**Hand-over after the visit: tracked bomb disposal robot**

The customer is a young company that equips vehicles for police and airport bomb squads. It wants a remote-controlled, tracked bomb disposal robot with a gripper arm, to inspect suspect bags in aircraft, trains and buses and carry them out. Five robots are promised to squads for trials this season, so nothing may wait months for tooling. After that they expect 60 a year, at a works cost of about €60,000 each.

What the squads need:

- **Aisles:** pass through a gap of 450 mm. To turn at a galley, the running gear must be no longer than 900 mm in its shortest stance.
- **Stairs:** climb and descend steps with 180 mm risers and 280 mm treads.
- **Approach:** 9 km/h on tarmac. The robot may be changed over by hand at the aircraft door.
- **Lifting, ahead of the robot:** 5 kg at 1,440 mm, 20 kg at 600 mm and 3 kg at 1,730 mm, measured from the arm's first lifting joint.
- **Lockers:** take a 5 kg bag from a locker 1,700 mm above the aisle.
- **Grip:** objects up to 100 mm thick.
- **Mass:** 120 kg at most, ready to drive. That is the limit of the van's lift.
- **Running time:** two hours on a charge. Their chargers serve 26 V lithium packs. A gloved hand must be able to change the battery without tools.
- **Weather and wash-down:** IP65.
- **Stop:** when someone presses stop or the controls fail, everything must hold where it is, bag included, and the pictures must stay on.

The squads do their own repairs between call-outs, so drives and worn parts must come out with hand tools.

The designer's answer:

**What the aisle, the stairs and the bag ask**

Steps of 180 by 280 mm have their noses 333 mm apart, on a slope of 33°. I allow 107 kg for the robot, ready to drive. The climb then needs 107 × 9.81 × sin 33° = 570 N of thrust.

At the arm's first lifting joint, 5 kg at 1,440 mm is 71 Nm and 20 kg at 600 mm is 118 Nm, before the arm's own weight. At 60 robots a year, most parts must come from stock material on ordinary machines.

**Four swinging tracks, not two long ones**

Two fixed tracks could fill the 900 mm. With 79 mm end radii their flat is 742 mm. When a nose leaves its rear end, the next one is only 371 − 333 = 38 mm behind the middle. With its centre of gravity more than 38 / tan 33° = 59 mm above the track, the robot rocks back at every step.

I use four short track units, "flippers", each swinging on its own axle. Each has a flat run of 341 mm between two idlers, so one nose always lies under it. With the runs level, the inner idlers stand 321 mm from the robot's middle, which allows a height of 500 mm. Folded up by 80°, the running gear is 781 mm long.

The hull is 240 mm wide and the sprockets' outer faces are 400 mm apart. Top speed is 1,120°/s at the axle. On tracks that gives only 8 km/h. A 284 mm tyre gives 10 km/h, but four of them make the robot 588 mm wide. Each wheel therefore centres in its sprocket, is driven by three pins and comes off with one screw.

**Two drives on one axle**

Each corner has to turn a track and swing a flipper about the same line. A planetary gear for the swing would sit where the track's shaft must pass. Instead, a worm gear at 63 mm centre distance turns a hollow 55 mm pivot tube, and the 25 mm track shaft runs through it.

- **Swing:** if one pair of flippers carries the whole robot on its tips, each needs 107 × 9.81 / 2 × 0.48 = 252 Nm. The gearhead gives 20 Nm; times 20 in the worm at 70% that is 280 Nm. The drive is set to 270 Nm peak and 150 Nm steady. The two-start worm doesn't lock itself, so the motor has a spring brake.
- **Track:** 25 Nm at a radius of 113 mm gives 221 N, or 885 N from four, against 570 N.

The track is rubber over an aramid cord, with a steel pin through each cleat. A die spring tensions it with about 330 N. Six screws then clamp the frame, so ground loads bypass the spring.

**An arm short enough for its hull**

A fixed upper arm for this reach would be 910 mm long, over a 640 mm hull. Mine is 620 mm and telescopes by 290 mm on a self-locking 16 × 4 screw. At full stroke the bushes' middles are still 88 mm apart. I estimate 270 N of drag there with 3 kg at full reach, against 600 N from the drive.

The upper arm stands 80 mm to the right and the forearm returns to the middle. A complete strain-wave unit fits the turret. The slimmer arm housings take only bare gear sets, so shoulder, elbow, forearm roll and wrist are each built from a set, a crossed roller bearing and our own flange.

| Joint | Asked | Drive, steady / peak |
|---|---|---|
| Turret | about 70 Nm on a 20° side slope (estimate) | 100 / 120 Nm |
| Shoulder | about 195 Nm with the arm's weight (estimate) | 200 / 230 Nm |
| Elbow | about 65 Nm, forearm level with 5 kg (estimate) | 64 / 120 Nm |
| Forearm roll | 20 × 9.81 × 0.24 = 47 Nm, wrist bent | 50 / 70 Nm |
| Wrist | 47 Nm, and about 49 with the hand | 50 / 70 Nm |

The shoulder's size 32 gear takes 281 Nm on average. At the elbow and wrist the gears themselves set the limit. The motors have power to spare: 200 Nm at 14°/s is 49 W from a 120 W motor. Slip clutches protect turret, shoulder and elbow from knocks, and output encoders keep the position if they slip.

**Jaws that hold without current**

A Tr 8 × 1.5 bronze screw pulls a nut that swings two crank links; two guide links keep the fingers parallel. At 3,000 N on the nut each pad presses with about 300 N. For 20 kg the rubber then needs a friction of 196 / 600 = 0.33. A wet bag may slip on smooth pads at that, so grooves ground 1 mm deep, along and across, leave ribs that let the water out. A test with wet bags must still show whether they hold. The screw holds the grip without power.

**Leads that never twist**

The elbow turns 300° around a 97 mm cable tube. Twisted there, a lead would take ±1.5° per millimetre, while torsion cable bears a few hundred degrees per metre. The four arm joints that carry a lead past a limited turn therefore have flat-cable clock springs. The turret and the endless gripper roll have slip rings. The trunk is coiled inside the telescope.

The stop button and the computer's watchdog both open one contactor. The motors lose power, the brakes close and the screws hold. Cameras and radio are fed from ahead of it.

The computer also guards against tipping. From the joints' encoders, its tilt sensors and the load, it works out where the whole weight falls. Arm, turret and flippers stop before that comes within 30 mm of the edge of the ground that tracks or wheels span, and can then only go back. Past 20° of tilt, as on stairs, arm and turret stay locked. The jaws close only once the operator has set 5 or 20 kg, and a lift stops if the elbow motor's current shows more.

**Sixty a year without casting tools**

Cast housings would save machining, but their patterns would delay the trial robots and be paid for by 60 pieces a year. Housings are milled from 6061, shafts and most flanges turned, most covers and the decks laser-cut from 5052. Flipper arms, frames and sprockets are 7075. The tub is one 3 mm sheet, folded four times and held in grooves of two 12 mm side plates, so there is no weld to distort the pivot bores.

Only the track needs a mould, and 240 tracks a year can carry it. The battery case and the telescope's tubes and strips need dies for their profiles. All corners share their parts, and eight identical boards run the flipper and arm motors. Motors, strain-wave gears, bearings, worm wheels, road wheels, cameras and battery packs are bought.

**Building and mending it**

1. Build two corner drives on each side plate.
2. Close the plates on the tub, cross bars and electronics tray.
3. Fit the front deck with turret and bulkhead, then the rear deck.
4. Add flippers, tracks and wheels.
5. Build the arm outward from the shoulder, threading the trunk at each joint and picking a shim for each bearing ring.

A side later comes off with its four motors, as its joint to the tub has a rubber seal and no glue. To change a track, slacken the cover and draw the frame back by 10 mm. The battery slides under claws into its socket, and a spring plunger locks it.

**Check against the brief**

- **450 mm gap:** met, 400 mm with the wheels off.
- **900 mm stance:** met, 781 mm.
- **Stairs:** to be tested. 885 N against 570 N leaves 315 N for the tracks' friction on their rails, and the run exceeds the nose spacing by only 8 mm.
- **9 km/h:** met by calculation, 10 km/h on wheels.
- **5 kg at 1,440 mm:** to be tested. By estimate the shoulder has 5 Nm in hand, but with the forearm level the elbow is just past its steady rating, so such lifts must be short.
- **20 kg at 600 mm:** to be tested. The forearm's own weight acts like (65 − 42) / 0.85 = 27 N more at the gripper. The bag must hang less than 120 / 223 = 0.54 m from the elbow, so the forearm can't be level. The elbow's clutch slips at 120 Nm too and would drop the bag, so with 20 kg set the controller keeps the bag within 64 / 223 = 0.29 m.
- **3 kg at 1,730 mm:** the tool point reaches 1,760 mm; lift to be tested. Scaled by reach, the shoulder needs about (195 − 71) × 1.73 / 1.44 + 51 = 200 Nm, its whole steady rating, so the arm's own moment must first be added up from its pieces.
- **Locker:** to be tested. With the gripper level at 1,700 mm it gets about 1 m from the shoulder, but lockers lie to the side, where the robot can tip. The arm alone pulls there with about (195 − 71) × 1 / 1.44 = 86 Nm. Its 20 kg (estimate) start 80 mm off the turret's axis, which adds 16 Nm, and 5 kg at 1.08 m add 53 Nm. On a level floor the weight then falls 155 / (112 × 9.81) = 0.141 m from the middle. The tracks bear out to 0.188 m, so the robot stays upright with 47 mm in hand, of which the controller keeps 30.
- **100 mm grip:** met, 120 mm.
- **120 kg:** met. The pieces add up to about 107 kg.
- **Two hours:** to be tested. 26 V × 40 Ah allows 520 W on average.
- **IP65:** to be tested. It depends on sealant under every cover and flange.
- **Stop:** provided for in the circuit, to be tested.
- **Battery by hand:** no tools needed; the plunger's 12 mm knob is to be tried with gloves.
- **€60,000:** not costed. Stock material, shared corners and few special tools serve it.
- **Trials this season:** to be confirmed with the suppliers of the track's mould and the profiles' dies.
- **Repairs with hand tools:** to be tried. Drives are held by screws, but pulleys and worms are bonded to their motors' shafts and must be changed with them.

To be settled before release:

- The clock springs' life needs the supplier's test.
- The tub's folded length may vary more than its 3.4 mm grooves allow. The first tubs must be measured, and the fold allowances or the grooves changed to suit.
- The gripper's lid seats on two faces at once and needs close tolerances, which have yet to be worked out for its post and the body.
- Metal is thin beside some screws in the telescope's collar and elbow base. Its stress must be calculated, both with 3 kg at full reach and with the elbow's clutch slipping at 120 Nm, and the walls thickened if it is too high.

Still open, and missing from the model that follows:

- A limit that stops the flippers by itself before the robot tips on stairs. The computer can't tell there which noses bear, and how it can must be worked out.

No robot goes to a squad before this is in, and before it, the controller's other limits and the ribbed pads are tested.

design.py (build123d, millimetres) builds the pieces and their assembly, and ends with product, the parts list, where each made piece names the folder of its shop programs. Its other words: bodies: what moves as one, the first standing still; joins: how the copies of a body hold; joints: a tree, each at 0 in the pose drawn; stops: copies that meet at the end of a range; loops: pins that close a linkage; couples: gears, screws, belts and cables; rolls: how it runs on the floor; springs: their two ends; cables: drawn only; order: each copy with the way it comes from, and how far; show: about six seconds of the product at work; along: threaded on before the wire is fixed; yearly: how many are made in a year; spec: the ratings, loads, sizes and flows of such a product; drives: what moves each axis; tools: tool points with their payload. Part 1 of 7:

FILE: design.py
"""Tracked bomb disposal robot: a hull on four flippers with detachable wheels, and a seven-axis arm with a gripper.

The robot looks along -y. Most pieces are drawn in the frame of their link: x along the link, y up,
z along the joint's axis (toward the robot's right on the arm, outward at the hull's corners).
"""

import math
from collections import defaultdict, namedtuple
from contextlib import contextmanager
from functools import cache

from build123d import *


def sin(degrees):
    return math.sin(math.radians(degrees))


def cos(degrees):
    return math.cos(math.radians(degrees))


def polar(radius, angle, x=0, y=0):
    return x + radius * cos(angle), y + radius * sin(angle)


def ring(radius, count, start=0, x=0, y=0):
    return [polar(radius, start + 360 * k / count, x, y) for k in range(count)]


def corners(dx, dy, x=0, y=0):
    return [(x + i * dx, y + j * dy) for i in (-1, 1) for j in (-1, 1)]


def both(points):
    """The points and their twins across the x axis."""
    return [(x, s * y) for x, y in points for s in ((1, -1) if y else (1,))]


def above(z, points=((0, 0),)):
    """Mouths of holes in a face that looks along +z."""
    return [Pos(x, y, z) for x, y in points]


def below(z, points=((0, 0),)):
    return [Pos(x, y, z) * Rot(180, 0, 0) for x, y in points]


def facing(way, points):
    return [Location(Plane(point, z_dir=way)) for point in points]


def ahead(x, points=((0, 0),)):
    return facing((1, 0, 0), [(x, y, z) for y, z in points])


def behind(x, points=((0, 0),)):
    return facing((-1, 0, 0), [(x, y, z) for y, z in points])


def on_top(y, points):
    return facing((0, 1, 0), [(x, y, z) for x, z in points])


def beneath(y, points):
    return facing((0, -1, 0), [(x, y, z) for x, z in points])


def raised(places, height):
    return [place * Pos(0, 0, height) for place in places]


# ---------------------------------------------------------------- screws
PITCH = {2: 0.4, 2.5: 0.45, 3: 0.5, 4: 0.7, 5: 0.8, 6: 1, 8: 1.5, 10: 1.5, 16: 1.5}  # 8 is Tr 8 x 1.5
CLEARANCE = {2: 2.4, 2.5: 2.9, 3: 3.4, 4: 4.5, 5: 5.5, 6: 6.6}
COUNTERBORE = {2: 4.4, 2.5: 5, 3: 6, 4: 8, 5: 9.5, 6: 11}
CAP_HEAD = {2: 3.8, 2.5: 4.5, 3: 5.5, 4: 7, 5: 8.5, 6: 10, 10: 16}
BUTTON_HEAD = {2.5: (4.7, 1.4), 3: (5.7, 1.65), 4: (7.6, 2.2), 5: (9.5, 2.75), 6: (10.5, 3.3)}
SINK_RATIO = 2.24  # ISO 10642
WALL = 6.5  # housing wall that takes a cover's M3 screws
RIM = WALL / 2 + 0.25  # from a cover's edge to its screws
LEAD_IN = 0.5
PRESS = 0.02
REAMER_ROOM = 1  # drilled past a blind reamed hole
PANEL_THREAD, PANEL_HOLE = 16, 16.5  # M16 x 1.5 on cameras, sockets and switches

AXLE_Y, AXLE_Z = 199, 142
TURRET_Y = -192
SHOULDER_AHEAD, SHOULDER_Z = 80, 411
ARM_SIDE = 80  # the upper arm stands this far to the right
UPPER_ARM, STROKE, EXTENDED = 620, 290, 145
FOREARM = 610
FLIPPER_UP, SHOULDER_UP, ELBOW_BENT, WRIST_UP = 26, 66, -125.2, 53.6
JAW_ANGLE, JAW_OPENING = 12.5, 120

# ---------------------------------------------------------------- hull
HULL_END, HULL_IN, HULL_OUT = 320, 108, 120
HULL_FLOOR, HULL_CHIN, HULL_TOP, CHIN_FOOT = 48, 126, 212, 260
TUB_SHEET, TUB_INSET, TUB_BEND, GROOVE_DEPTH = 3, 3, 4, 4
TUB_SEAL, TUB_SEAL_FREE = 1.6, 2
TUB_HALF = HULL_IN + GROOVE_DEPTH - TUB_SEAL
GASKET, GASKET_FREE, DECK_SHEET = 2, 2.5, 6
DECK_UNDER = HULL_TOP + GASKET
DECK = DECK_UNDER + DECK_SHEET
BAR, BAR_END_Y, BAR_MID_Y, TRAY_Z, TRAY_SHEET = 16, 304, 70, 118, 2
BARS = [(e * y, z - BAR / 2) for e in (-1, 1) for y, z in ((BAR_END_Y, HULL_TOP), (BAR_MID_Y, HULL_TOP), (BAR_MID_Y, TRAY_Z))]
BAR_HOLES = (-88, 0, 88)
DECK_EDGE, DECK_STATIONS = 114, (40, 100, 160, 240, 290)
DECK_SCREWS = [(s * DECK_EDGE, e * y) for s in (-1, 1) for e in (-1, 1) for y in DECK_STATIONS] + [(x, e * BAR_END_Y) for x in BAR_HOLES for e in (-1, 1)]
TRAY_SCREWS = corners(BAR_HOLES[-1], BAR_MID_Y)
SEAM_Y, SEAM_LEDGE = BAR / 2 - BAR_MID_Y, 8  # the decks meet on a bar of double width, and each has its row of screws there
SEAM_SCREWS = [(x, SEAM_Y + row * BAR / 2) for x in (-79, -52, 0, 52, 79) for row in (-1, 1)]
HULL_CAMERA = (45, 162)  # x and z
END_HOLES = [(z, HULL_OUT - 5) for z in (137, 149)]  # for accessories, in the side plates' ends
AXIS_BOARD, AXIS_BOARD_HOLES = (48, 44), corners(20, 18)
POWER_BOARD, POWER_BOARD_HOLES = (138, 70), both([(x, 30) for x in (-64, -36, 64)])
BOARD, STANDOFF, STANDOFF_HOLE = 1.6, 8, 4.2
# A soft pad under each axis board leads the bridges' 7 W into the wall that carries it. The gaps that they fill
THERMAL_PADS, THERMAL_PAD, PAD_SQUEEZE = {"Thick thermal pad": 6, "Medium thermal pad": 5, "Thin thermal pad": 4}, (30, 25), 0.5
AXIS_PORTS = {"in": (-18, 1.5), "out": (18, -1.5), "A": (0, 16), "B": (0, -16)}  # the sockets of an axis board
POWER_PORTS = {**{name: (18 * k - 22, -27) for k, name in enumerate(("switch", "computer", "stop", "contactor", "rail"))},
               **{name: (18 * k - 22, 27) for k, name in enumerate(("accessory", "arm", "front", "rear", "turret"))}}
HULL_BOARDS, POWER_BOARD_AT, TRAY_DUCT = [(28, 8), (78, 8), (78, 100)], (-34, 90), (56, 50)
COMPUTER_AT, COMPUTER_FEET = (-42, -6), corners(30, 48)
CONTACTOR_AT, CONTACTOR_FEET = (50, -52), [(-27, 0), (27, 0)]
FUSES_X, FUSES_Y, FUSES_HIGH, FUSES_FEET = 95, -40, 28, [(0, -16), (0, 16)]
FEED_FUSES = (5, -42)
FUSE_BLOCKS = [("Fuse block", (side * FUSES_X, FUSES_Y)) for side in (-1, 1)] + [("Feed fuse block", FEED_FUSES)]

# ---------------------------------------------------------------- battery and bulkhead
BATTERY_HALF, BATTERY_FRONT, BATTERY_REAR, BATTERY_Z, BATTERY_HIGH, BATTERY_CAP = 95, -66, 308, 236, 63, 6
BATTERY_WALL, BATTERY_LIP, BATTERY_RIDGE = 2.5, 5, (70, 3, 1)  # a ridge's x, width and height
STRAP_EYES, LASHING_KNOB = [(-89, 107), (89, 107)], (-96, 329)  # x and y on the battery; x and z on the bulkhead
PACK_GAP, FOAM, FOAM_WIDE, PACK_BANDS, PACK_PAD_X = 2, 3, 40, (30, 292), -40
BATTERY_SCREWS = corners(BATTERY_HALF - 5, BATTERY_HIGH / 2 - 5)
RAIL_X, RAIL_Y, RAIL_IN, RAIL_LONG, RAIL_SCREWS_Y = 93, 90, 84, 300, (-110, 0, 110)
GUIDE_PLAY, GUIDE_FLARE = 0.3, (5, 25)  # the rails lead the battery's lips to the socket
CLAW_X, CLAW_Y, CLAW_SCREWS = BATTERY_HALF + BATTERY_LIP + 4, 128, (-10, 10)
GUIDE_HIGH, CLAW_TOP, CLAW_SIDES = BATTERY_WALL + 0.2, 8, (-8.5, 5)  # the lips slide under the claws with 0.2 of play
# An index plunger on the left rail springs into the case's solid corner once the plug is home; it holds 2.4 kN, 28 times the pack's weight
LATCH_Y, LATCH_Z, LATCH_TOP, LATCH_PIN, LATCH_THREAD, LATCH_STROKE = 2 * RAIL_Y - CLAW_Y, 7.5, 13, 4, 6, 4
BULKHEAD_HALF, BULKHEAD_FRONT, BULKHEAD_REAR, BULKHEAD_TOP = 105, -100, -78, 346
BULKHEAD_Y = (BULKHEAD_FRONT + BULKHEAD_REAR) / 2
BULKHEAD_FEET = [(x, BULKHEAD_Y) for x in (-90, -45, 45, 90)]
POWER_DUCT, SIGNAL_DUCT = BULKHEAD_DUCTS = [(x, BULKHEAD_Y - 2) for x in (68, -68)]
BULKHEAD_COVER_SCREWS = corners(92, 40, 0, 290)
BRACKET_SHEET, BRACKET_SCREWS_Z = 5, (272, 290, 308)
ACCESSORY_SOCKET, MAIN_SWITCH, BATTERY_PLUG = (-68, 316), (-30, 322), (30, BATTERY_Z + BATTERY_HIGH / 2)
STOP_BUTTON = (30, 322)  # above the battery, where a hand reaches it from either side and the bulkhead shields it
SOCKET_STUD, HOOD, HOOD_AT = 12, (26, 22, 14), 6
BREATHER = (MAIN_SWITCH[0], BATTERY_PLUG[1])  # in the battery's lee. Hull and arm share one air space, into which the telescope pumps 0.66 l a stroke
WHIP_AT, ROD_AT, ROD_SCREWS_Z, ROD_DUCT_Z = (-104.5, 268), (140, -36), (309, 333), 321

# ---------------------------------------------------------------- flipper pivot and track drive
WORM_MODULE, WORM_STARTS, WORM_TEETH, WORM_PITCH_D, WORM_DROP = 2.5, 2, 40, 26.5, 63  # DIN 3976
WORM_Z, WORM_BACKLASH, WHEEL_FACE, WHEEL_R = 87, 0.2, 18, 53
WORM_PITCH, WORM_RATIO = math.pi * WORM_MODULE, WORM_TEETH / WORM_STARTS
WORM_LEAD = WORM_STARTS * WORM_PITCH
WORM_THREAD, WORM_SHOULDER, WORM_BOX, WORM_FLANGE, WORM_CAP = 22, 34, 48, 10, 6  # half lengths, the motor's flange and the cap
GEARBOX_IN, GEARBOX_BORE, PIVOT_SEAT = 58, 108, 80 - PRESS
INNER_BEARING, OUTER_BEARING, PIVOT_SEAL, PIVOT_FLANGE, ARM_FACE = 64, 104, 119, 126, 133
SHAFT_BEARINGS, SHAFT_END, SHAFT_THREAD = (63, 121), 200, 10
PIVOT_SCREWS = [polar(61, angle) for angle in (-20, 45, 135, 200)]
DRIVE_SCREWS = corners(35, 46)
WORM_CAP_SCREWS = corners(16, 19)
GEARHEAD_42 = ring(17.5, 4, 45)
ARM_SCREWS = ring(34, 6, 30)
WHEEL_KEY, DRIVE_KEY = (10, 8, 25, 90.5), (8, 7, 22, 176.5)  # DIN 6885 B and A: width, height, length, and the z of the middle
WHEEL_KEY_ANGLES = (0, 180)  # two keys, since the tube's wall is too thin for one of 16 x 10

# ---------------------------------------------------------------- flipper
TRACK_Z, TRACK_WIDE, BAND, CLEAT, LUG, LUG_WIDE = 165, 54, 5, (22, 15, 11), 8, 18
CORD, TRACK_RIB = (1.5, 2.5), (5, 4.5)  # from the track's inner face; the guide rib's width and height
CLEAT_PIN = (4, 55)  # a steel pin through each cleat bridges the idler's discs: 230 N bend it by 0.13 mm
HORN = (17, 4, 8)  # guide horns run between rails and discs, 0.5 from each disc: from the middle, high and long
PITCH_LINE, TRACK_LUGS = sum(CORD) / 2, 104  # along its cord, the track is 104 of the sprocket's pitches long
SPROCKET_R, SPROCKET_TEETH, SPOKES = 111, 48, 10
IDLER_R, IDLER_IN, IDLER_OUT, IDLER_HOLES = 63, 21, 29, ring(41, 6, 10)
TIP, HEEL = (480, 0), (150, -88)
FRAME_HALF, BEAM_UNDER, BEAM_TOP, TOP_RAIL_DEEP, RAIL_HALF, RAIL_PLAY = 10, -29, -10, 27, 12, 0.3
RUNNER_HALF, RUNNER_DEEP, CHANNEL, BOSS_WIDE = 16, 10, 5.5, 39  # a rail's running face under the track
BEAM_LENGTH = math.dist(TIP, HEEL)
BEAM_ANGLE = math.degrees(math.atan2(TIP[1] - HEEL[1], TIP[0] - HEEL[0]))
TOP_RUN_ANGLE = -math.degrees(math.asin((SPROCKET_R - IDLER_R) / TIP[0]))
BEAM = Pos(*HEEL) * Rot(0, 0, BEAM_ANGLE)
TOP_RUN = Pos(*TIP) * Rot(0, 0, TOP_RUN_ANGLE) * Pos(0, IDLER_R - RAIL_PLAY - TOP_RAIL_DEEP)  # the top rail's underside
POST_X, POST_FOOT, POST_PIN, POST_WIDE, POST_HALF, HEAD_TOP = 124, 67.5, 74, 24, 5, 84  # along and across the beam
POST_AT, HORN_AT, TOP_BOSS_AT, POST_SCREWS_Z = -238, -28, -376, (-14, 14)  # along the top run
BEAM_SCREWS_X = (58, 170, 282)
BOX_START, BOX_END, BOX_HALF, TONGUE_START, TONGUE_HALF, SPRING_SEAT = 140, 210, 24, 172, 16, 146
TENSIONER_SCREWS = both([(x, 20) for x in (158, 178, 198)])
# The draw screw is turned through the hole in the frame's head. 10 mm of draw slacken the track by 19.6, where 14 lift it over the tip's disc,
# and take the spring from 15 to 25 mm of its 26.7
SPRING_POCKET, DRAW_SEAT, DRAW_MOUTH, DRAW_LONG = 48, 253, 277, 120
DRAW_HOLE, DRAW_WASHER = 12.5, (12, 6.4, 2.3)  # a spherical washer DIN 6319 C lies in the cone that the drill leaves
DRILL_CONE = 1 / math.tan(math.radians(118 / 2))  # height over radius
HUB_FACE, RIM_WEB, TYRE_Z, TYRE_LUGS = 200, 244, 247, 11
SPROCKET_HUB, SPROCKET_SEAT, SPROCKET_POCKET = 165, 191, (19, 66, 174)  # the pocket's radii and floor
HUB_PILOT, HUB_FLANGE, HUB_FLOOR, HUB_PINS = 50, 8, 210, ring(32.5, 3, 60)
RIM_SCREWS = ring(32, 4, 45)

# ---------------------------------------------------------------- belt drives, clutches and reducers
BELT_PITCH, BELT_WIDE, BELT_BACK, PULLEY_WIDE = 3, 9, 1.4, 10  # HTD 3M
MOTOR_TEETH, CLUTCH_TEETH, WRIST_TEETH = 16, 48, 36
BELTS = {"Turret": 243, "Shoulder": 324, "Elbow": 243, "Wrist": 342}  # pitch lengths
BELT_TRAVEL = 3  # each motor slides in slots to tension its belt
CLUTCH_FLANGE, LINING, CLUTCH_WASHER, CLUTCH_NUT, CLUTCH_POST, POST_FLAT, INPUT_SHAFT, INPUT_FLAT = 3, 1.5, 1.2, 7, 25, 11.5, 20, 9.3
DISC_SPRING, DISC_CONE = 0.5, 0.25  # thickness, and the cone as fitted: free, it is 0.9
CLUTCH_PULLEY = CLUTCH_FLANGE + LINING
CLUTCH_STACK = CLUTCH_PULLEY + PULLEY_WIDE + LINING
CLUTCH_LONG = CLUTCH_STACK + 4 + CLUTCH_NUT
TAB_WASHER, TAB_WIDE, TAB_TIP = 1.25, 5, 10.5  # DIN 5406 MB5: its 13 tabs and the nut's 4 slots lock every 7 degrees, 4% of the clutch's torque
TAB_FLOOR = TAB_TIP - 0.1
LARGE_FLANGE_SCREWS, LARGE_OUTPUT_SCREWS, LARGE_SEAT = ring(53, 8, 22.5), ring(30, 6), 10
SMALL_OUTPUT_SCREWS = ring(18, 6)
# The turret has room for a complete strain-wave unit of size 25. The arm's housings only take bare cup-type gear sets, so each of its joints
# is built up from one, a crossed roller bearing and the maker's own flange, sleeve and shaft.
# A set: across the circular spline and its width; across the cup, and from its boss to the spline; the boss, its bore and screws; the spline's screws.
# N m on average and at repeated peak: size 17, 51 and 70; size 20, 64 and 120; size 25, 140 and 229; size 32, 281 and 484
GearSet = namedtuple("GearSet", "size across wide cup long boss bore boss_screws boss_thread screws thread grams")
SET_17 = GearSet(17, 60, 6.5, 43, 20, 27, 13, ring(10.5, 8, 22.5), 4, ring(27, 12, 15), 3, 150)  # its boss is ordered with the large bore
SET_20 = GearSet(20, 70, 7.5, 51, 21.5, 32, 16, ring(12, 8, 22.5), 5, ring(31, 16, 11.25), 3, 280)
SET_32 = GearSet(32, 110, 14, 82, 28, 52, 26, ring(20, 8, 22.5), 6, ring(50, 12, 15), 5, 890)
BOSS_THICK, BOSS_RECESS, CUP_WALL, ENCODER_HEAD, ENCODER_WIDE = 3, 1, 0.8, 6, 4


class Joint(namedtuple("Joint", "name gear ratio bearing front seat land pilot shaft tube ring head")):
    """Its output face lies at z = 0 and its gear below. bearing: bore, across and wide; front, seat: how deep the bearing and the flexspline's boss lie;
    land: across the ring that the seal runs on; pilot: across and high; shaft: across, in the wave generator; tube: the cable tube, across and bore;
    ring, head: across the output encoder's ring, and where its head lies."""

    rear = property(lambda joint: joint.front + joint.bearing[2])
    spline = property(lambda joint: joint.seat + joint.gear.long)
    ledge = property(lambda joint: joint.spline + joint.gear.wide)
    inner_shim = property(lambda joint: (joint.bearing[0], joint.land))
    outer_shim = property(lambda joint: (joint.bearing[1] - 2 * OUTER_SHIM_WIDE, joint.bearing[1]))
    shim_seat = property(lambda joint: joint.rear + SHIM)


# The bearings bear 377, 319, 205 and 205 N m of tilt at rest; the slipping clutches put 137, 100, 70 and 100 on them
DRUM = Joint("Shoulder", SET_32, 160, (70, 86, 8), 10, 22, 75, (40, 3), 22, (15, 12), 80.5, (-46, 0))
BEND = Joint("Elbow", SET_20, 160, (45, 70, 10), 4, 19, 50, (24, 2), 15, (12, 11), 53, SET_20.screws[0])
WRIST = Joint("Wrist", SET_17, 100, (50, 66, 8), 3, 12, 55, (24, 7.5), 12, (9, 8), 60, (-34.5, 0))
TWIST = Joint("Roll", SET_17, 100, (50, 66, 8), 10, 19, 55, (44, 0), 12, (9, 8), None, None)
INPUT_BEARING = {"Shoulder": (20, 27, 4), "Elbow": (15, 21, 4), "Wrist": (12, 18, 4)}
LOCATING_BALL = 2  # of the shoulder's input bearing, whose deep groove holds its shaft along the axis
ELBOW_BALL = 1.6  # likewise
# Each ring of a crossed roller bearing is clamped through a shim, picked from 0.05 to 0.6 so that its stack stands 0.02 to 0.05 proud
SHIM, SHIM_PLAY, OUTER_SHIM_WIDE = 0.3, 0.1, 2
SEAT_RELIEF = 0.2  # where a second face would keep a flange from being clamped; the flange sealant fills it
LIP_SEAL = {"Shoulder": (75, 85, 5), "Elbow": (50, 58, 3), "Wrist": (55, 61, 2)}
ELBOW_RETAINER_SCREWS, WRIST_RETAINER_SCREWS, RETAINER_RIM = ring(37, 16), ring(35.3, 12, 15), 1.5
ROLL_BORE, ROLL_FLANGE, ROLL_MOTOR_LONG, GEAR_COVER, SHAFT_FLAT, SLEEVE_PLAY = 64, (75, 69, 4), 38, 1, 0.5, 0.08
LARGE_DOWEL, SMALL_DOWEL, LARGE_DOWEL_AT, SMALL_DOWEL_AT, DOWEL_PLAY = 6, 4, (0, 30), (0, 18), 0.03
GEARHEAD_32, GEARHEAD_28, GEARHEAD_22 = ring(13, 4), [(0, 10), (0, -10)], [(8.5, 0), (-8.5, 0)]

# ---------------------------------------------------------------- clock springs and the turret's slip ring
# No lead twists in a joint. On the arm, the leads turn with their cable tube, and a clock spring on its free end takes the turn by bending a spiral
# of flat cable. In the turret they stand still in a stay tube, which holds the rotor of a slip ring.
# A clock spring: across and high; across its hub; the hub's mouth, over the face that it is mounted on; the holes in its ears
ClockSpring = namedtuple("ClockSpring", "across high hub mouth ears")
CLOCK_46, CLOCK_EARS, ROLL_EARS = (46, 9, 22, 1.5), both([(-36, 25.5)]), SET_17.screws[3::6]
CLOCK_SPRINGS = {"Shoulder": ClockSpring(*CLOCK_46, CLOCK_EARS), "Elbow": ClockSpring(*CLOCK_46, CLOCK_EARS),
                 "Roll": ClockSpring(*CLOCK_46, ROLL_EARS), "Wrist": ClockSpring(40, 5.5, 20, -2.5, [])}
CLOCK_EAR, CLOCK_OUTLET, CLOCK_PLAY = 5, (7, 14, 7), 0.6  # the ears' thickness; the leads' outlet: out, wide and high; round the wrist's case
HEX_POSTS, HEX_FLATS, HEX_THREAD = {"Short hex post": 10, "Long hex post": 25}, 5.5, 6
# Each tube ends loosely in the socket of its hub or rotor, and a notch in it takes the lug there. The telescope's air passes through the play
TUBE_SOCKET, TUBE_ENTRY, TUBE_PLAY, TUBE_NOTCH, TUBE_LUG, NOTCH_PLAY = 3.5, 3, 0.4, 2.5, 3, 0.15
# The turret's slip ring has its flange's seat at z = 0: its body across and long; the flange's thickness; the rotor across, and its mouth
CAPSULE, CAPSULE_FLANGE, CAPSULE_ROTOR, CAPSULE_MOUTH, CAPSULE_SCREWS = (22, 48), 3, 14, -7, ring(16, 2)
STAY_TUBE, STAY_SHEET, STAY_SCREWS, BRAZE_PLAY = (10, 9), 2, both([(44, 10)]), 0.15

# ---------------------------------------------------------------- turret and shoulder
NOSE_R, NOSE_TOP, TURRET_FACE, TURRET_MOTOR, TURRET_CLUTCH = 93, 268, 292, 72, 235.5
NOSE_SCREWS = [(-78, 78), (78, 78), polar(82, -45), polar(82, -135)]
TURRET_RING_SCREWS = ring(68, 6)
CONE_BASE, CONE_TOP, CONE_SCREWS = 72, 42, corners(29, 12)
CONE_RECESS, CAPSULE_SEAT, STAY_FOOT = 20, TURRET_FACE + 11, DECK_UNDER - HEX_POSTS["Short hex post"] - STAY_SHEET
DRUM_R, BODY_REAR, BODY_UNDER, BODY_TOP, BODY_FAR, BODY_NEAR, BODY_WALL = 60, -165, -53, 101, -50, 38, 5
BODY_BROW, BODY_NECK = (-30, BODY_TOP), (-6, 58)
SHOULDER_FACE = BODY_NEAR + LARGE_SEAT
SHOULDER_LEDGE, SHOULDER_FLOOR, SHOULDER_RUN = SHOULDER_FACE - DRUM.ledge, BODY_FAR + 2 * BODY_WALL, 176
SHOULDER_MOTOR, SHOULDER_CLUTCH, BODY_BOARD, BODY_DUCT = polar(113, SHOULDER_RUN), BODY_FAR + 1.5, (-128, 66), (-70, 62)
BODY_COVER_SCREWS = [(BODY_REAR + RIM, y) for y in (-35, 24, 83)] + [(x, y) for x in (-125, -55) for y in (BODY_UNDER + RIM, BODY_TOP - RIM)] + [(-58, 30)]
# The cover is let in flush, so that the stowed upper arm passes it by 3 mm and its screws by 1.3; it lies on 4 mm of face or more all round the bay
BODY_COVER, BAY_FRONT, DRUM_FLAT = 2, -62, -56.5
BELT_COVER_DEEP, BELT_COVER_SCREWS = 43, [(-138, -38), (-138, 84), (-40, 90), (-70, -45), *[polar(55, a) for a in (-70, 0, 70)]]
ROOF_SCREWS, MAST_AT, MAST_FEET, POST_SCREWS = corners(15, 30, -139, -6), (-71, 6), corners(28, 22), [(-13, 9), (13, 9)]
MAST_HOLE = (MAST_AT[0], MAST_AT[1] - 9)
MAST_GAP, MAST_HIGH, MAST_POST, RADIO = 12, 30, 12, (68, 93, 43)
RADIO_SCREWS = [(x, y) for x in (-12, 12) for y in (RIM, RADIO[1] - RIM)] + [(s * (RADIO[0] / 2 - RIM), y) for s in (-1, 1) for y in (32, 64)]
BROW_SCREWS, SOCKET_BAR_ANGLE, SOCKET_BAR_SCREWS_Z = corners(11, 36), 61, (-20, 8)

# ---------------------------------------------------------------- upper arm and telescope
HOUSING_R, HOUSING_TOP, HOUSING_NEAR, HOUSING_CAP, HOUSING_BOARD = 50, 69, 112, 15, 8
HOUSING_SCREWS = both([(61, HOUSING_R - RIM), (16, HOUSING_R - RIM), polar(HOUSING_R - RIM, 118), polar(HOUSING_R - RIM, 160)])
FOOT_SCREWS, FOOT_FLANGE, FOOT_RING, FOOT_TOP, FOOT_DUCT = corners(33, 25), 77, 88, 150, 20
INNER_D, INNER_BORE, GUIDE_ANGLES, GUIDE_WIDE, GUIDE_DEPTH = 54, 46, (148, 168), 5.2, 2.2
FOOT_SEAT, FOOT_PIN_ANGLES, FOOT_PIN_Z = 46.5, (230, 265, 300, 335), 94.5
OUTER_D, OUTER_BORE, OUTER_FLATS, RIB = 68, 58, 64, (28, 37)
BASE_UNDER, BASE_PLATE, MOUTH, COLLAR = -130, 5, -509, 10  # from the elbow
COLLAR_R, BUSH_PIN_SUNK = 37, 1.4
BASE_CUP, BASE_TOP, CUP_CORNER, PUSH_PIN = -112, -104, 14, 4  # the inner tube runs on into the elbow
INNER_TOP = UPPER_ARM + BASE_CUP
# At full stroke the bushes span 113 mm, their middles 88. With 3 kg at full reach each bears 1350 N, and they drag 270 N at a friction of 0.1
PISTON, BUSH, BUSH_PLAY, WIPER, COLLAR_LIP = 87, 25, 0.08, 2, 1.5
BUSH_START, WIPER_D = MOUTH - COLLAR + COLLAR_LIP + WIPER, OUTER_BORE + 0.2
# Two acetal keys in the inner tube slide in grooves of the outer one: 13 MPa when the turret's clutch slips
GUIDE_KEY, KEY_ANGLE, KEY_SEAT, KEY_FLOOR_GAP = (8, 7, 63, INNER_TOP - 51.5), 45, 24.5, 0.6
KEY_GROOVES = (2 * (KEY_SEAT + GUIDE_KEY[1] + KEY_FLOOR_GAP), GUIDE_KEY[0] + BUSH_PLAY)  # across both, and wide. They are broached, the bore is honed and the inner tube ground
COLLAR_SCREWS, BASE_SCREWS, BASE_DUCT = ring(31.5, 4, 25), corners(32, 30), polar(20, 25)
TUBE_SCREWS, TUBE_DOWELS, TUBE_DOWEL = COLLAR_SCREWS + ring(31.5, 4, 65), ring(31.5, 2, 135), 3
STRIP_FROM, STRIP_TO, STRIP_SCREWS = -452, -148, [-436 + 90 * k for k in range(4)]
SCREW_FROM, SCREW_PIN, SCREW_LEAD, NUT_AT, NUT_LONG, COIL_TURNS = 152, 159, 4, -462, 30, 10
SCREW_TO = UPPER_ARM + STROKE + NUT_AT + NUT_LONG  # a washer there stops the nut

# ---------------------------------------------------------------- elbow, forearm and wrist
ELBOW_R, ELBOW_FACE, ELBOW_NEAR, ELBOW_HALF, ELBOW_END = 39, 40, 117, 36, 124
ELBOW_MOTOR, ELBOW_CLUTCH, ELBOW_LEDGE, ELBOW_BOARD = -72, 49, 66, -14
ELBOW_PLATE_SCREWS = corners(23, 25, ELBOW_MOTOR)
ELBOW_SCREWS = [*both([(x, ELBOW_R - RIM) for x in (-118, -80, -42)] + [polar(ELBOW_R - RIM, 45)]), (-119, 0)]
ELBOW_FAR_END, SOCKET_DUCT_Z, GEAR_LEDGE = 66, -24.5, -20
TRUNK_CONNECTOR, TRUNK_CONNECTOR_AT = (25, 16, 12), (35, -4)  # between the elbow's clock spring and the roll's
ELBOW_FAR_SCREWS = both([(ELBOW_FAR_END - 6, ELBOW_R - RIM), (14, ELBOW_R - RIM), polar(ELBOW_R - RIM, 140)])
NOSE_END, NECK_START, NECK_FACE, NECK_BLEND, FOREARM_START = 144, 148, 150, 15, 183
ROLL_NOSE_SCREWS = [(i * y, j * z) for i in (-1, 1) for j in (-1, 1) for y, z in ((34, 31), (26, 31), (34, 23))]
ROLL_OUTPUT_SCREWS, ELBOW_WALL = ring(15, 4, 45), 8
CAMERA_X, CAMERA_FEET, CAMERA_TABS, CAMERA_DUCT, ELBOW_SOCKET = 66, corners(30, 16), (16, 116), 50, (103, 27)
WRIST_CENTRES = 131.7  # of the belt
FOREARM_HALF, FOREARM_R, FOREARM_LID, LID_END, OVAL, OVAL_NEAR = 29, 27, 2, 467, (444, FOREARM - WRIST_CENTRES), 51
FOREARM_SCREWS = both([(191 + 45 * k, FOREARM_HALF - RIM) for k in range(7)])
FOREARM_BOARDS, FOREARM_FLOOR, CLIP_AT = (300, 372), -23, 368
OVAL_SCREWS = both([polar(FOREARM_R - RIM, 45, OVAL[1]), (sum(OVAL) / 2 - 9, FOREARM_R - RIM), polar(FOREARM_R - RIM, 135, OVAL[0])])
LINK_START, LINK_END_R, LINK_FLOOR, LINK_FAR, LINK_DUCT, WRIST_PULLEY = 462, 30, -37, -50, (451, 0), -37.5
LINK_SCREWS, LINK_DOWELS = both([(455, 11), (488, 13)]), both([(466, 17)])
LINK_COVER_SCREWS = both([polar(FOREARM_R - RIM, 135, LINK_START), polar(LINK_END_R - RIM, 45, FOREARM)])
LINK_BOLTS, LINK_COVER = both([(514 + 20 * k, 24.5 + 0.4 * k) for k in range(3)]), 3
# The hand's four round leads run in a duct of the cover, and a guard shuts them off from the belt and its pulleys
LINK_GUARD, LINK_HOLE, LINK_BORE, LEAD_DUCT, DUCT_WALL = 1, 11, 9, (15, CLOCK_SPRINGS["Wrist"].high + 0.3), 1.5  # the duct's width and depth

# ---------------------------------------------------------------- hand and gripper
HAND_REAR, HAND_FRONT, HAND_HALF, HAND_CORNER, HAND_FAR, HAND_NEAR = -54, 80, 38, 28, -27, 44
HAND_WALL, HAND_PLATE, HAND_NECK, HAND_PORT = (52, 60), 6, 100, (54, 8)
HAND_SCREWS = [*both([(x, HAND_HALF - RIM) for x in (-20, 8, 32)] + [(56, 31), (HAND_REAR + RIM, 9), polar(HAND_CORNER - RIM, 135, HAND_REAR + HAND_CORNER, HAND_HALF - HAND_CORNER)]), (56, 0)]
HAND_PLATE_SCREWS, HAND_CHIN_SCREWS = corners(33, 30.5, 0, 8.5), [(-34, z) for z in (-3, 20)]
SLIP_RING_START, BRUSH_ANGLE, BRUSH_SCREWS = 34, 150, both([(20, 4)])
ROLL_MODULE, ROLL_GEAR, ROLL_PINION, ROLL_SHIFT, ROLL_GEAR_X, ROLL_MOTOR_ANGLE = 1, 46, 14, 0.4, 66, 70
PINION_SHAFT, PINION_FLAT, NEEDLES, NEEDLES_AT = 6, 2.5, (10, 14, 10), (54, 78)  # the pinion runs between two needle bearings
ROLL_MOTOR = polar(ROLL_MODULE * (ROLL_GEAR + ROLL_PINION) / 2, ROLL_MOTOR_ANGLE)
SPINDLE_START, GRIPPER_START, GRIPPER_WALL, GRIPPER_END, GRIPPER_HALF, GRIPPER_GAP = 61, 106, 112, 168, 16, 6.1
GRIPPER_SCREWS = corners(11, 16)
SPINDLE_WALL, THRUST_AT, JAW_SCREW, SPINDLE_DUCT = (92, 96), 102, 8, (-11.2, 0)
JAW_SEAL, LEAD_SEAL, LEAD_AT = (JAW_SCREW, 12, 3), (4, 1, 4, 0.6), -11.75  # they close the gripper's rear wall round the screw and the camera's lead
SPINDLE_BEARING = (30, 42, 7)
CRANK_PIN, GUIDE_PIVOT, LINK_LONG, LINK_HALF, CRANK, CRANK_NOSE, PIN, PIN_PLAY = (125, 22), (147, 9.5), 60, 6, 13.5, 3, 4, 0.03
FINGER_HALF, FINGER_TIP, PAD, PAD_START, FINGER_BACK = 11.5, 94, 2, 34, 4.5  # from the finger's outer pin
PAD_FACE, TOE_IN, HEEL_RELIEF = -18, 1.5, 1.7  # the pads meet at their tips first, whatever the pins' play
JAW_SHUT = math.degrees(math.asin((-PAD_FACE - CRANK_PIN[1]) / LINK_LONG))
JAW_WIDE = math.degrees(math.asin((JAW_OPENING / 2 - PAD_FACE - CRANK_PIN[1]) / LINK_LONG))
CRANK_ANGLE, CRANK_NECK, NECK_AT, NECK_ROUND = -111, 2.8, 9.7, 2.4
NUT_HALF, NUT_WIDE, NUT_WAIST, JAW_PITCH = 6.5, 26, 10.6, PITCH[JAW_SCREW]
FINGER_SCREWS, PAD_SCREWS = both([(x, 8.8) for x in (7, 29, 51)]), both([(x, 7.5) for x in (58, FINGER_TIP - 5)])
LID_SCREWS, POST_SCREW, GRIPPER_CAMERA_SCREWS = [(109, 23), (109, -23)], [(163, 0)], [(133, 8), (133, -8)]


def jaw_nut_x(angle):
    return CRANK_PIN[0] + CRANK * cos(CRANK_ANGLE + angle)


# ---------------------------------------------------------------- frames
UPRIGHT = Location(Plane((0, 0, 0), x_dir=(0, -1, 0), z_dir=(-1, 0, 0)))  # x forward, y up, z to the right
ALONG = Location(Plane((0, 0, 0), x_dir=(0, 1, 0), z_dir=(1, 0, 0)))  # lays a piece's z along a link
ON_EDGE = Rot(-90, 0, 0)  # lays a piece's z along a link's y
ACROSS = Rot(90, 0, 0)  # lays a piece's y along z
FLIP = Rot(180, 0, 0)
TURRET = Pos(0, TURRET_Y)
BODY = Pos(0, TURRET_Y - SHOULDER_AHEAD, SHOULDER_Z) * UPRIGHT
SHOULDER = BODY * Rot(0, 0, SHOULDER_UP)
SLIDE = SHOULDER * Pos(UPPER_ARM + EXTENDED, 0)
ELBOW = SLIDE * Rot(0, 0, ELBOW_BENT)
HAND = ELBOW * Pos(FOREARM, 0) * Rot(0, 0, WRIST_UP)
BROW_ANGLE = math.degrees(math.atan2(BODY_BROW[1] - BODY_NECK[1], BODY_BROW[0] - BODY_NECK[0]))
BROW = Pos(*BODY_BROW, (BODY_NEAR + BODY_FAR) / 2) * Rot(0, 0, BROW_ANGLE + 180) * Pos(18, 0) * ON_EDGE
BODY_SADDLE = Rot(0, 0, SOCKET_BAR_ANGLE)
STAY = TURRET * Rot(0, 0, -90)
SHOULDER_CLOCK = Rot(0, 0, SHOULDER_RUN - 180)  # its posts stand either side of the belt


# ================================================================ features
UP, DOWN = (Align.CENTER, Align.CENTER, Align.MIN), (Align.CENTER, Align.CENTER, Align.MAX)
CUT = Mode.SUBTRACT


def level(z):
    return Plane.XY.offset(z)


def spot(frame, x, y, *radius):
    """A point of a turned frame, in the frame that carries it."""
    point = (frame * Pos(x, y)).position
    return (point.X, point.Y, *radius)


def outline(points, mode=Mode.ADD):
    """A polygon of (x, y), or of (x, y, radius) where the corner is rounded."""
    runs = []
    for k, corner in enumerate(points):
        here = Vector(*corner[:2])
        if len(corner) < 3:
            runs.append([here])
            continue
        back, on = ((Vector(*points[(k + step) % len(points)][:2]) - here).normalized() for step in (-1, 1))
        half = back.get_angle(on) / 2
        reach = corner[2] * cos(half) / sin(half)
        runs.append([here + back * reach, here + (back + on).normalized() * corner[2] * (1 / sin(half) - 1), here + on * reach])
    closed(runs, mode)


def closed(runs, mode):
    edges = []
    for run, following in zip(runs, runs[1:] + runs[:1]):
        if len(run) == 3:
            edges.append(Edge.make_three_point_arc(*run))
        if (run[-1] - following[0]).length > 1e-6:
            edges.append(Edge.make_line(run[-1], following[0]))
    add(Face(Wire(edges)), mode=mode)


def wrap_angles(circles):
    """For circles (x, y, r) listed anticlockwise, the angles at which a belt meets and leaves each."""
    leaves = [math.degrees(math.atan2(b[1] - a[1], b[0] - a[0]) - math.acos((a[2] - b[2]) / math.dist(a[:2], b[:2])))
              for a, b in zip(circles, circles[1:] + circles[:1])]
    return [(meets, meets + (left - meets) % 360) for meets, left in zip(leaves[-1:] + leaves[:-1], leaves)]


def wrapped(circles, grow=0, mode=Mode.ADD):
    """The outline of a belt round circles."""
    closed([[Vector(*polar(r + grow, a, x, y)) for a in (start, (start + end) / 2, end)]
            for (x, y, r), (start, end) in zip(circles, wrap_angles(circles))], mode)


def tongue(radius, end, corner=None, inset=0, mode=Mode.ADD):
    """Round about the origin, and square at x = end."""
    r, way = radius - inset, math.copysign(1, end)
    tail = (corner,) if corner else ()
    outline([(-way * r, way * r, r), (-way * r, -way * r, r), (end, -way * r, *tail), (end, way * r, *tail)], mode)


def d_bore(shaft, flat, mode=Mode.ADD):
    """A bore that slides over a shaft with a flat on its +x side."""
    with BuildSketch(mode=Mode.PRIVATE) as bore:
        Circle(shaft / 2 + 0.04)
        with Locations((flat + 0.04, 0)):
            Rectangle(shaft, shaft, align=(Align.MIN, Align.CENTER), mode=CUT)
    add(bore.sketch, mode=mode)

def chamfered(profile):
    """The corners of a profile of (radius, z), or of (radius, z, chamfer)."""
    points = []
    for k, corner in enumerate(profile):
        here = Vector(*corner[:2])
        if len(corner) < 3:
            points.append(here)
        else:
            points += [here + (Vector(*profile[(k + step) % len(profile)][:2]) - here).normalized() * corner[2] for step in (-1, 1)]
    return points


def turned(profile, mode=Mode.ADD):
    revolve(Plane.XZ * Face(Wire.make_polygon(chamfered(profile))), Axis.Z, mode=mode)


def sleeve(outer, bore, start, end, edge=None):
    tail = (edge,) if edge else ()
    turned([(bore / 2, start, *(tail if bore else ())), (outer / 2, start, *tail), (outer / 2, end, *tail), (bore / 2, end, *(tail if bore else ()))])


def boss(places, diameter, height):
    with Locations(*places):
        Cylinder(diameter / 2, height, align=UP)


def block(x, y, z, mode=Mode.ADD):
    with Locations((x[0], y[0], z[0])):
        Box(x[1] - x[0], y[1] - y[0], z[1] - z[0], align=Align.MIN, mode=mode)


def drilled(places, diameter, depth):
    with Locations(*places):
        Cylinder(diameter / 2, depth, align=DOWN, mode=CUT)


def bored(places, diameter, depth):
    """A seat with a lead-in."""
    drilled(places, diameter, depth)
    with Locations(*places):
        Cone(diameter / 2, diameter / 2 + LEAD_IN, LEAD_IN, align=DOWN, mode=CUT)


def tapped(places, size, depth, through=False):
    drilled(places, size, depth)
    if not through:
        drilled(places, round(size - PITCH[size], 1), depth + 3 * PITCH[size])


def dowelled(places, diameter, depth):
    """Blind reamed holes that take a pin tightly."""
    drilled(places, diameter - PRESS, depth)
    drilled(places, diameter - 0.2, depth + REAMER_ROOM)


def located(places, diameter, depth):
    """Blind reamed holes that slide over a dowel."""
    dowelled(places, diameter + PRESS + DOWEL_PLAY, depth)


def cleared(places, size, depth, sunk=0):
    """Clearance holes, counterbored if sunk."""
    drilled(places, CLEARANCE[size], depth)
    if sunk:
        drilled(places, COUNTERBORE[size], sunk)


def countersunk(places, size, depth):
    drilled(places, CLEARANCE[size], depth)
    with Locations(*places):
        Cone(CLEARANCE[size] / 2, SINK_RATIO * size / 2, (SINK_RATIO * size - CLEARANCE[size]) / 2, align=DOWN, mode=CUT)


def slotted(z, points, width, depth, angle=0):
    """Slots along a belt's run, from the level z along +z by depth."""
    with BuildSketch(level(z)) as slots:
        with Locations(*points):
            SlotCenterToCenter(BELT_TRAVEL, width, rotation=angle)
    extrude(slots.sketch, amount=depth, mode=CUT)


def keyseat(key, floor, angles=(0,), longer=0, play=-PRESS):
    """Round-ended seats for a key, the first on the +x side of a shaft."""
    width, high, length, middle = key
    for angle in angles:
        with BuildSketch(Plane((*polar(floor, angle), middle), x_dir=(0, 0, 1), z_dir=(*polar(1, angle), 0))) as seat:
            SlotOverall(length + longer + play, width + play)
        extrude(seat.sketch, amount=high, mode=CUT)


def tab_way(end, long):
    """The keyway for a tab washer DIN 5406 MB5, open at the shaft's end."""
    keyseat((TAB_WIDE, 3, 2 * long, end), TAB_FLOOR, play=0.2)


def notched_tube(tube, root, end):
    sleeve(*tube, *sorted((root, end)))
    half = (TUBE_LUG + NOTCH_PLAY) / 2
    block((0, tube[0]), (-half, half), (end - TUBE_NOTCH, end + TUBE_NOTCH), CUT)


def tube_socket(tube, mouth):
    """Open downward, with the lug on its +x side."""
    across, bore = tube
    floor = mouth + TUBE_SOCKET
    bored(below(mouth), across + TUBE_PLAY, TUBE_SOCKET)
    block((bore / 2 - 0.8, across / 2 + TUBE_PLAY), (-TUBE_LUG / 2, TUBE_LUG / 2), (floor - TUBE_NOTCH, floor))


def radial(radius, z, angles):
    """Mouths of holes round a tube."""
    return [Rot(0, 0, angle) * ahead(radius, [(0, z)])[0] for angle in angles]


def keyway_top(key, shaft):
    return shaft / 2 - 4 + key[1] + 0.3


def gear_outline(module, teeth, backlash, shift=0):
    """Involute teeth of 20 degrees, one of them on +x."""
    pitch, pressure = module * teeth / 2, math.radians(20)
    base, root, tip = pitch * math.cos(pressure), pitch + (shift - 1.25) * module, pitch + (shift + 1) * module

    def half_angle(radius):
        roll = math.acos(min(base / radius, 1))
        thick = math.pi / 2 / teeth + (2 * shift * module * math.tan(pressure) - backlash) / 2 / pitch
        return math.degrees(thick + math.tan(pressure) - pressure - math.tan(roll) + roll)

    foot = max(base, root)
    flank = (foot, (foot + tip) / 2, tip)
    runs = []
    for k in range(teeth):
        rising, falling = ([Vector(*polar(r, 360 * k / teeth + side * half_angle(r))) for r in radii] for side, radii in ((-1, flank), (1, flank[::-1])))
        roots = [[Vector(*polar(root, 360 * k / teeth + side * half_angle(foot)))] for side in (-1, 1)]
        runs += [roots[0], rising, falling, roots[1]]
    closed(runs, Mode.ADD)


# ================================================================ hull
def tub_line(inset):
    """The tub's section at that depth inside the hull's outline: (y, z, bend radius) from front to rear."""
    slope = math.degrees(math.atan2(HULL_CHIN - HULL_FLOOR, HULL_END - CHIN_FOOT))
    radius = TUB_BEND + TUB_SHEET + TUB_INSET - inset
    knee = (HULL_END - inset, HULL_CHIN + inset * math.tan(math.radians(90 - slope) / 2), radius)
    foot = (CHIN_FOOT - inset * math.tan(math.radians(slope) / 2), HULL_FLOOR + inset, radius)
    rear = [foot, knee, (HULL_END - inset, HULL_TOP)]
    return [(-point[0], *point[1:]) for point in rear[::-1]] + rear


@cache
def make_side_plate():
    with BuildPart() as plate:
        with BuildSketch(level(HULL_IN)):
            outline([(s * x, y, 2) for s in (1, -1) for x, y in ((CHIN_FOOT, HULL_FLOOR), (HULL_END, HULL_CHIN), (HULL_END, HULL_TOP))[::s]])
        extrude(amount=HULL_OUT - HULL_IN)
        with BuildSketch(level(HULL_IN)):  # groove for the tub
            outline(tub_line(TUB_INSET - 0.2) + tub_line(TUB_INSET + TUB_SHEET + 0.2)[::-1])
        extrude(amount=GROOVE_DEPTH, mode=CUT)
        with BuildSketch(level(HULL_IN)):  # pockets
            with Locations((0, 158)):
                RectangleRounded(256, 68, 10)
            with Locations((0, 78)):
                RectangleRounded(256, 42, 10)
        extrude(amount=9, mode=CUT)
        for end in (-1, 1):
            bored(above(HULL_OUT, [(end * AXLE_Y, AXLE_Z)]), GEARBOX_BORE, HULL_OUT - HULL_IN)
            cleared(above(HULL_OUT, [(end * AXLE_Y + x, AXLE_Z + y) for x, y in PIVOT_SCREWS]), 6, HULL_OUT - HULL_IN)
        cleared(above(HULL_OUT, BARS), 6, HULL_OUT - HULL_IN, sunk=6)
        tapped(on_top(HULL_TOP, [(e * y, DECK_EDGE) for e in (-1, 1) for y in DECK_STATIONS]), 4, 10)
        tapped(ahead(HULL_END, END_HOLES) + behind(-HULL_END, END_HOLES), 3, 6)
    return plate.part


@cache
def make_tub():
    with BuildPart() as tub:
        with BuildSketch(Plane.YZ):
            outline(tub_line(TUB_INSET) + tub_line(TUB_INSET + TUB_SHEET)[::-1])
        extrude(amount=TUB_HALF, both=True)
        drilled(beneath(TUB_INSET - HULL_END, [HULL_CAMERA]) + on_top(HULL_END - TUB_INSET, [HULL_CAMERA]), PANEL_HOLE, TUB_SHEET)
    return tub.part


@cache
def make_tub_seal():
    with BuildPart() as seal:
        with BuildSketch():
            outline(tub_line(TUB_INSET - 0.1) + tub_line(TUB_INSET + TUB_SHEET + 0.1)[::-1])
        extrude(amount=TUB_SEAL_FREE)
    return seal.part


@cache
def make_cross_bar():
    with BuildPart() as bar:
        Box(2 * HULL_IN, BAR, BAR)
        tapped(ahead(HULL_IN) + behind(-HULL_IN), 6, 12)
        tapped(above(BAR / 2, [(x, 0) for x in BAR_HOLES]), 4, BAR, through=True)
    return bar.part


@cache
def make_seam_bar():
    with BuildPart() as bar:
        Box(2 * HULL_IN, BAR, BAR)
        block((-HULL_IN, HULL_IN), (BAR / 2, 1.5 * BAR), (BAR / 2 - SEAM_LEDGE, BAR / 2))
        tapped(ahead(HULL_IN) + behind(-HULL_IN), 6, 12)
        tapped(above(BAR / 2, [(x, y + BAR_MID_Y) for x, y in SEAM_SCREWS]), 4, BAR, through=True)
    return bar.part


def shifted(points, by):
    return [(x + by[0], y + by[1]) for x, y in points]


TRAY_STANDOFFS = [p for at in HULL_BOARDS for p in shifted(AXIS_BOARD_HOLES, at)] + shifted(POWER_BOARD_HOLES, POWER_BOARD_AT)
TRAY_FEET = shifted(COMPUTER_FEET, COMPUTER_AT) + shifted(CONTACTOR_FEET, CONTACTOR_AT)


@cache
def make_tray():
    with BuildPart() as tray:
        with BuildSketch():
            with Locations((0, 23)):
                RectangleRounded(210, 212, 5)
        extrude(amount=TRAY_SHEET)
        cleared(above(TRAY_SHEET, TRAY_SCREWS + TRAY_FEET), 4, TRAY_SHEET)
        cleared(above(TRAY_SHEET, [foot for _, at in FUSE_BLOCKS for foot in shifted(FUSES_FEET, at)]), 3, TRAY_SHEET)
        drilled(above(TRAY_SHEET, TRAY_STANDOFFS), STANDOFF_HOLE, TRAY_SHEET)
        drilled(above(TRAY_SHEET, [TRAY_DUCT]), 22, TRAY_SHEET)
    return tray.part


@cache
def make_deck_gasket():
    with BuildPart() as gasket:
        with BuildSketch():
            RectangleRounded(2 * HULL_OUT, 2 * HULL_END, 2)
            for front, rear in ((BAR / 2 - BAR_END_Y, SEAM_Y - BAR), (SEAM_Y + BAR, BAR_END_Y - BAR / 2)):
                with Locations((0, (front + rear) / 2)):
                    RectangleRounded(2 * HULL_IN, rear - front, 4, mode=CUT)
        extrude(amount=GASKET_FREE)
        cleared(above(GASKET_FREE, DECK_SCREWS + SEAM_SCREWS), 4, GASKET_FREE)
    return gasket.part


def deck(front, rear):
    with BuildSketch() as sheet:
        with Locations((0, (front + rear) / 2)):
            RectangleRounded(2 * HULL_OUT, rear - front, 2)
    extrude(sheet.sketch, amount=DECK_SHEET)
    cleared(above(DECK_SHEET, [(x, y) for x, y in DECK_SCREWS + SEAM_SCREWS if front < y < rear]), 4, DECK_SHEET)


TURRET_PLATE_SCREWS = [(y, TURRET_Y - x) for x, y in ELBOW_PLATE_SCREWS]


@cache
def make_front_deck():
    with BuildPart() as lid:
        deck(-HULL_END, SEAM_Y - 0.2)
        with BuildSketch():  # the turret's belt and motor pulley go in through here
            wrapped([(0, TURRET_Y, 35), (0, TURRET_Y + TURRET_MOTOR, 14)])
        extrude(amount=DECK_SHEET, mode=CUT)
        drilled(above(DECK_SHEET, BULKHEAD_DUCTS), 18, DECK_SHEET)
        tapped(above(DECK_SHEET, TURRET_PLATE_SCREWS), 4, DECK_SHEET, through=True)
        tapped(above(DECK_SHEET, [spot(STAY, *at) for at in STAY_SCREWS]), 3, DECK_SHEET, through=True)
        cleared(above(DECK_SHEET, BULKHEAD_FEET + shifted(NOSE_SCREWS, (0, TURRET_Y))), 6, DECK_SHEET)
    return lid.part


@cache
def make_rear_deck():
    with BuildPart() as lid:
        deck(SEAM_Y + 0.2, HULL_END)
        tapped(above(DECK_SHEET, [(s * RAIL_X, RAIL_Y + y) for s in (-1, 1) for y in RAIL_SCREWS_Y]), 5, DECK_SHEET, through=True)
        tapped(above(DECK_SHEET, [WHIP_AT]), 6, DECK_SHEET, through=True)
    return lid.part


# ================================================================ battery and bulkhead
@cache
def make_battery_rail():
    high, outside, end = BATTERY_Z - DECK, HULL_IN - RAIL_X, RAIL_LONG / 2
    guide, (flare, run) = BATTERY_HALF + BATTERY_LIP + GUIDE_PLAY - RAIL_X, GUIDE_FLARE
    with BuildPart() as rail:
        block((RAIL_IN - RAIL_X, outside), (-end, end), (0, high))
        with BuildSketch(level(high)):
            outline([(outside, -end), (outside, end), (guide + flare, end), (guide, end - run), (guide, run - end), (guide + flare, -end)])
        extrude(amount=GUIDE_HIGH)
        cleared(above(high, [(0, y) for y in RAIL_SCREWS_Y]), 5, high, sunk=6)
        tapped(above(high + GUIDE_HIGH, both([(CLAW_X - RAIL_X, CLAW_Y - RAIL_Y + y) for y in CLAW_SCREWS])), 4, 12)
    return rail.part


def claw(top):
    """It stands on the rail's guide and reaches over the battery's lip."""
    inner, outer = CLAW_SIDES
    with BuildSketch(level(GUIDE_HIGH)) as plan:
        outline([(inner, -17, 4), (outer, -17, 2), (outer, 17, 2), (inner, 17, 4)])
    chamfer(extrude(plan.sketch, amount=top - GUIDE_HIGH).edges().group_by(Axis.Z)[0], 1)  # leads the lip in
    cleared(above(top, [(0, y) for y in CLAW_SCREWS]), 4, top - GUIDE_HIGH)


@cache
def make_battery_claw():
    with BuildPart() as hook:
        claw(CLAW_TOP)
    return hook.part


LATCH_SEAT, LATCH_REACH = ahead(CLAW_SIDES[1], [(0, LATCH_Z)]), CLAW_SIDES[1] - CLAW_SIDES[0]


@cache
def make_latch_block():
    with BuildPart() as latch:
        claw(LATCH_TOP)
        tapped(LATCH_SEAT, LATCH_THREAD, LATCH_REACH, through=True)
    return latch.part


BATTERY_LONG = BATTERY_REAR - BATTERY_FRONT - 2 * BATTERY_CAP
EYE_SEATS = on_top(BATTERY_HIGH / 2, [(x, BATTERY_REAR - BATTERY_CAP - y) for x, y in STRAP_EYES])


def battery_room(inset=0, mode=Mode.ADD):
    with BuildSketch(mode=Mode.PRIVATE) as room:
        Rectangle(2 * (BATTERY_HALF - BATTERY_WALL - inset), BATTERY_HIGH - 2 * (BATTERY_WALL + inset))
        chamfer(room.vertices(), 11 - inset * (2 - math.sqrt(2)))
    add(room.sketch, mode=mode)


@cache
def make_battery_case():
    x, y = BATTERY_HALF, BATTERY_HIGH / 2
    with BuildPart() as case:
        with BuildSketch():
            outline([(x + BATTERY_LIP, -y), (x + BATTERY_LIP, BATTERY_WALL - y), (x, BATTERY_WALL - y), (x, y, 3),
                     (-x, y, 3), (-x, BATTERY_WALL - y), (-x - BATTERY_LIP, BATTERY_WALL - y), (-x - BATTERY_LIP, -y)])
            with Locations(*[(side * BATTERY_RIDGE[0], y) for side in (-1, 1)]):
                Rectangle(BATTERY_RIDGE[1], 2 * BATTERY_RIDGE[2])
            battery_room(mode=CUT)
        extrude(amount=BATTERY_LONG)
        tapped(EYE_SEATS, 4, 12, through=True)
        drilled(ahead(x, [(LATCH_Z - y, BATTERY_REAR - BATTERY_CAP - LATCH_Y)]), LATCH_PIN + 0.2, LATCH_STROKE)  # for the latch
        tapped(above(BATTERY_LONG, BATTERY_SCREWS) + below(0, BATTERY_SCREWS), 4, 12)
    return case.part


def battery_cap():
    with BuildSketch() as sheet:
        RectangleRounded(2 * BATTERY_HALF, BATTERY_HIGH, 3)
    extrude(sheet.sketch, amount=BATTERY_CAP)
    cleared(above(BATTERY_CAP, BATTERY_SCREWS), 4, BATTERY_CAP)


@cache
def make_battery_front_cap():
    with BuildPart() as cap:
        battery_cap()
        tapped(above(BATTERY_CAP, [(BATTERY_PLUG[0], 0)]), PANEL_THREAD, BATTERY_CAP, through=True)
    return cap.part


@cache
def make_battery_rear_cap():
    with BuildPart() as cap:
        battery_cap()
    return cap.part


@cache
def make_bulkhead():
    with BuildPart() as wall:
        with BuildSketch(Plane.XZ.offset(-BULKHEAD_FRONT)):
            outline([(-BULKHEAD_HALF, DECK), (BULKHEAD_HALF, DECK), (BULKHEAD_HALF, BULKHEAD_TOP, 4), (-BULKHEAD_HALF, BULKHEAD_TOP, 4)])
        extrude(amount=BULKHEAD_FRONT - BULKHEAD_REAR)
        block((-BULKHEAD_HALF, BULKHEAD_HALF), (BULKHEAD_FRONT, BULKHEAD_FRONT + 3), (BULKHEAD_TOP - 4, BULKHEAD_TOP), CUT)  # step along the top
        tapped(on_top(BULKHEAD_REAR, [LASHING_KNOB]), 6, 12)
        with BuildSketch(Plane.XZ.offset(-BULKHEAD_FRONT)):  # wiring room
            with Locations((0, 290)):
                RectangleRounded(176, 90, 8)
        extrude(amount=-17, mode=CUT)
        tapped(beneath(BULKHEAD_FRONT, BULKHEAD_COVER_SCREWS), 3, 8)
        tapped(on_top(BULKHEAD_REAR, [MAIN_SWITCH, BATTERY_PLUG, STOP_BUTTON, BREATHER]), PANEL_THREAD, 5, through=True)
        tapped(below(DECK, BULKHEAD_FEET), 6, 13)
        drilled(below(DECK, BULKHEAD_DUCTS), 14, 28)
        tapped(ahead(BULKHEAD_HALF, [(BULKHEAD_Y, z) for z in ROD_SCREWS_Z]), 4, 10)
        drilled(ahead(BULKHEAD_HALF, [(BULKHEAD_Y, ROD_DUCT_Z)]), 4, 20)
        tapped(behind(-BULKHEAD_HALF, [(BULKHEAD_Y, z) for z in BRACKET_SCREWS_Z]), 4, 9)
    return wall.part


@cache
def make_antenna_bracket():
    face, rear = BULKHEAD_HALF + 6, ROD_AT[1] + 10
    with BuildPart() as bracket:
        with BuildSketch(Plane.YZ.offset(BULKHEAD_HALF)):
            outline([(BULKHEAD_FRONT + 3, 302, 4), (BULKHEAD_REAR - 3, 302, 4), (rear, BULKHEAD_TOP - 8), (rear, BULKHEAD_TOP), (BULKHEAD_FRONT + 3, BULKHEAD_TOP, 4)])
        extrude(amount=face - BULKHEAD_HALF)
        block((face, ROD_AT[0] + 9), (ROD_AT[1] - 10, rear), (BULKHEAD_TOP - 8, BULKHEAD_TOP))
        cleared(ahead(face, [(BULKHEAD_Y, z) for z in ROD_SCREWS_Z]), 4, 6)
        drilled(ahead(face, [(BULKHEAD_Y, ROD_DUCT_Z)]), 5, 6)
        tapped(above(BULKHEAD_TOP, [ROD_AT]), 10, 8, through=True)
    return bracket.part


@cache
def make_bulkhead_cover():
    with BuildPart() as cover:
        with BuildSketch():
            outline([(-99, 238, 3), (99, 238, 3), (99, 332), (90, 341), (-90, 341), (-99, 332)])
        extrude(amount=2)
        cleared(above(2, BULKHEAD_COVER_SCREWS), 3, 2)
        drilled(above(2, [ACCESSORY_SOCKET]), PANEL_HOLE, 2)
    return cover.part
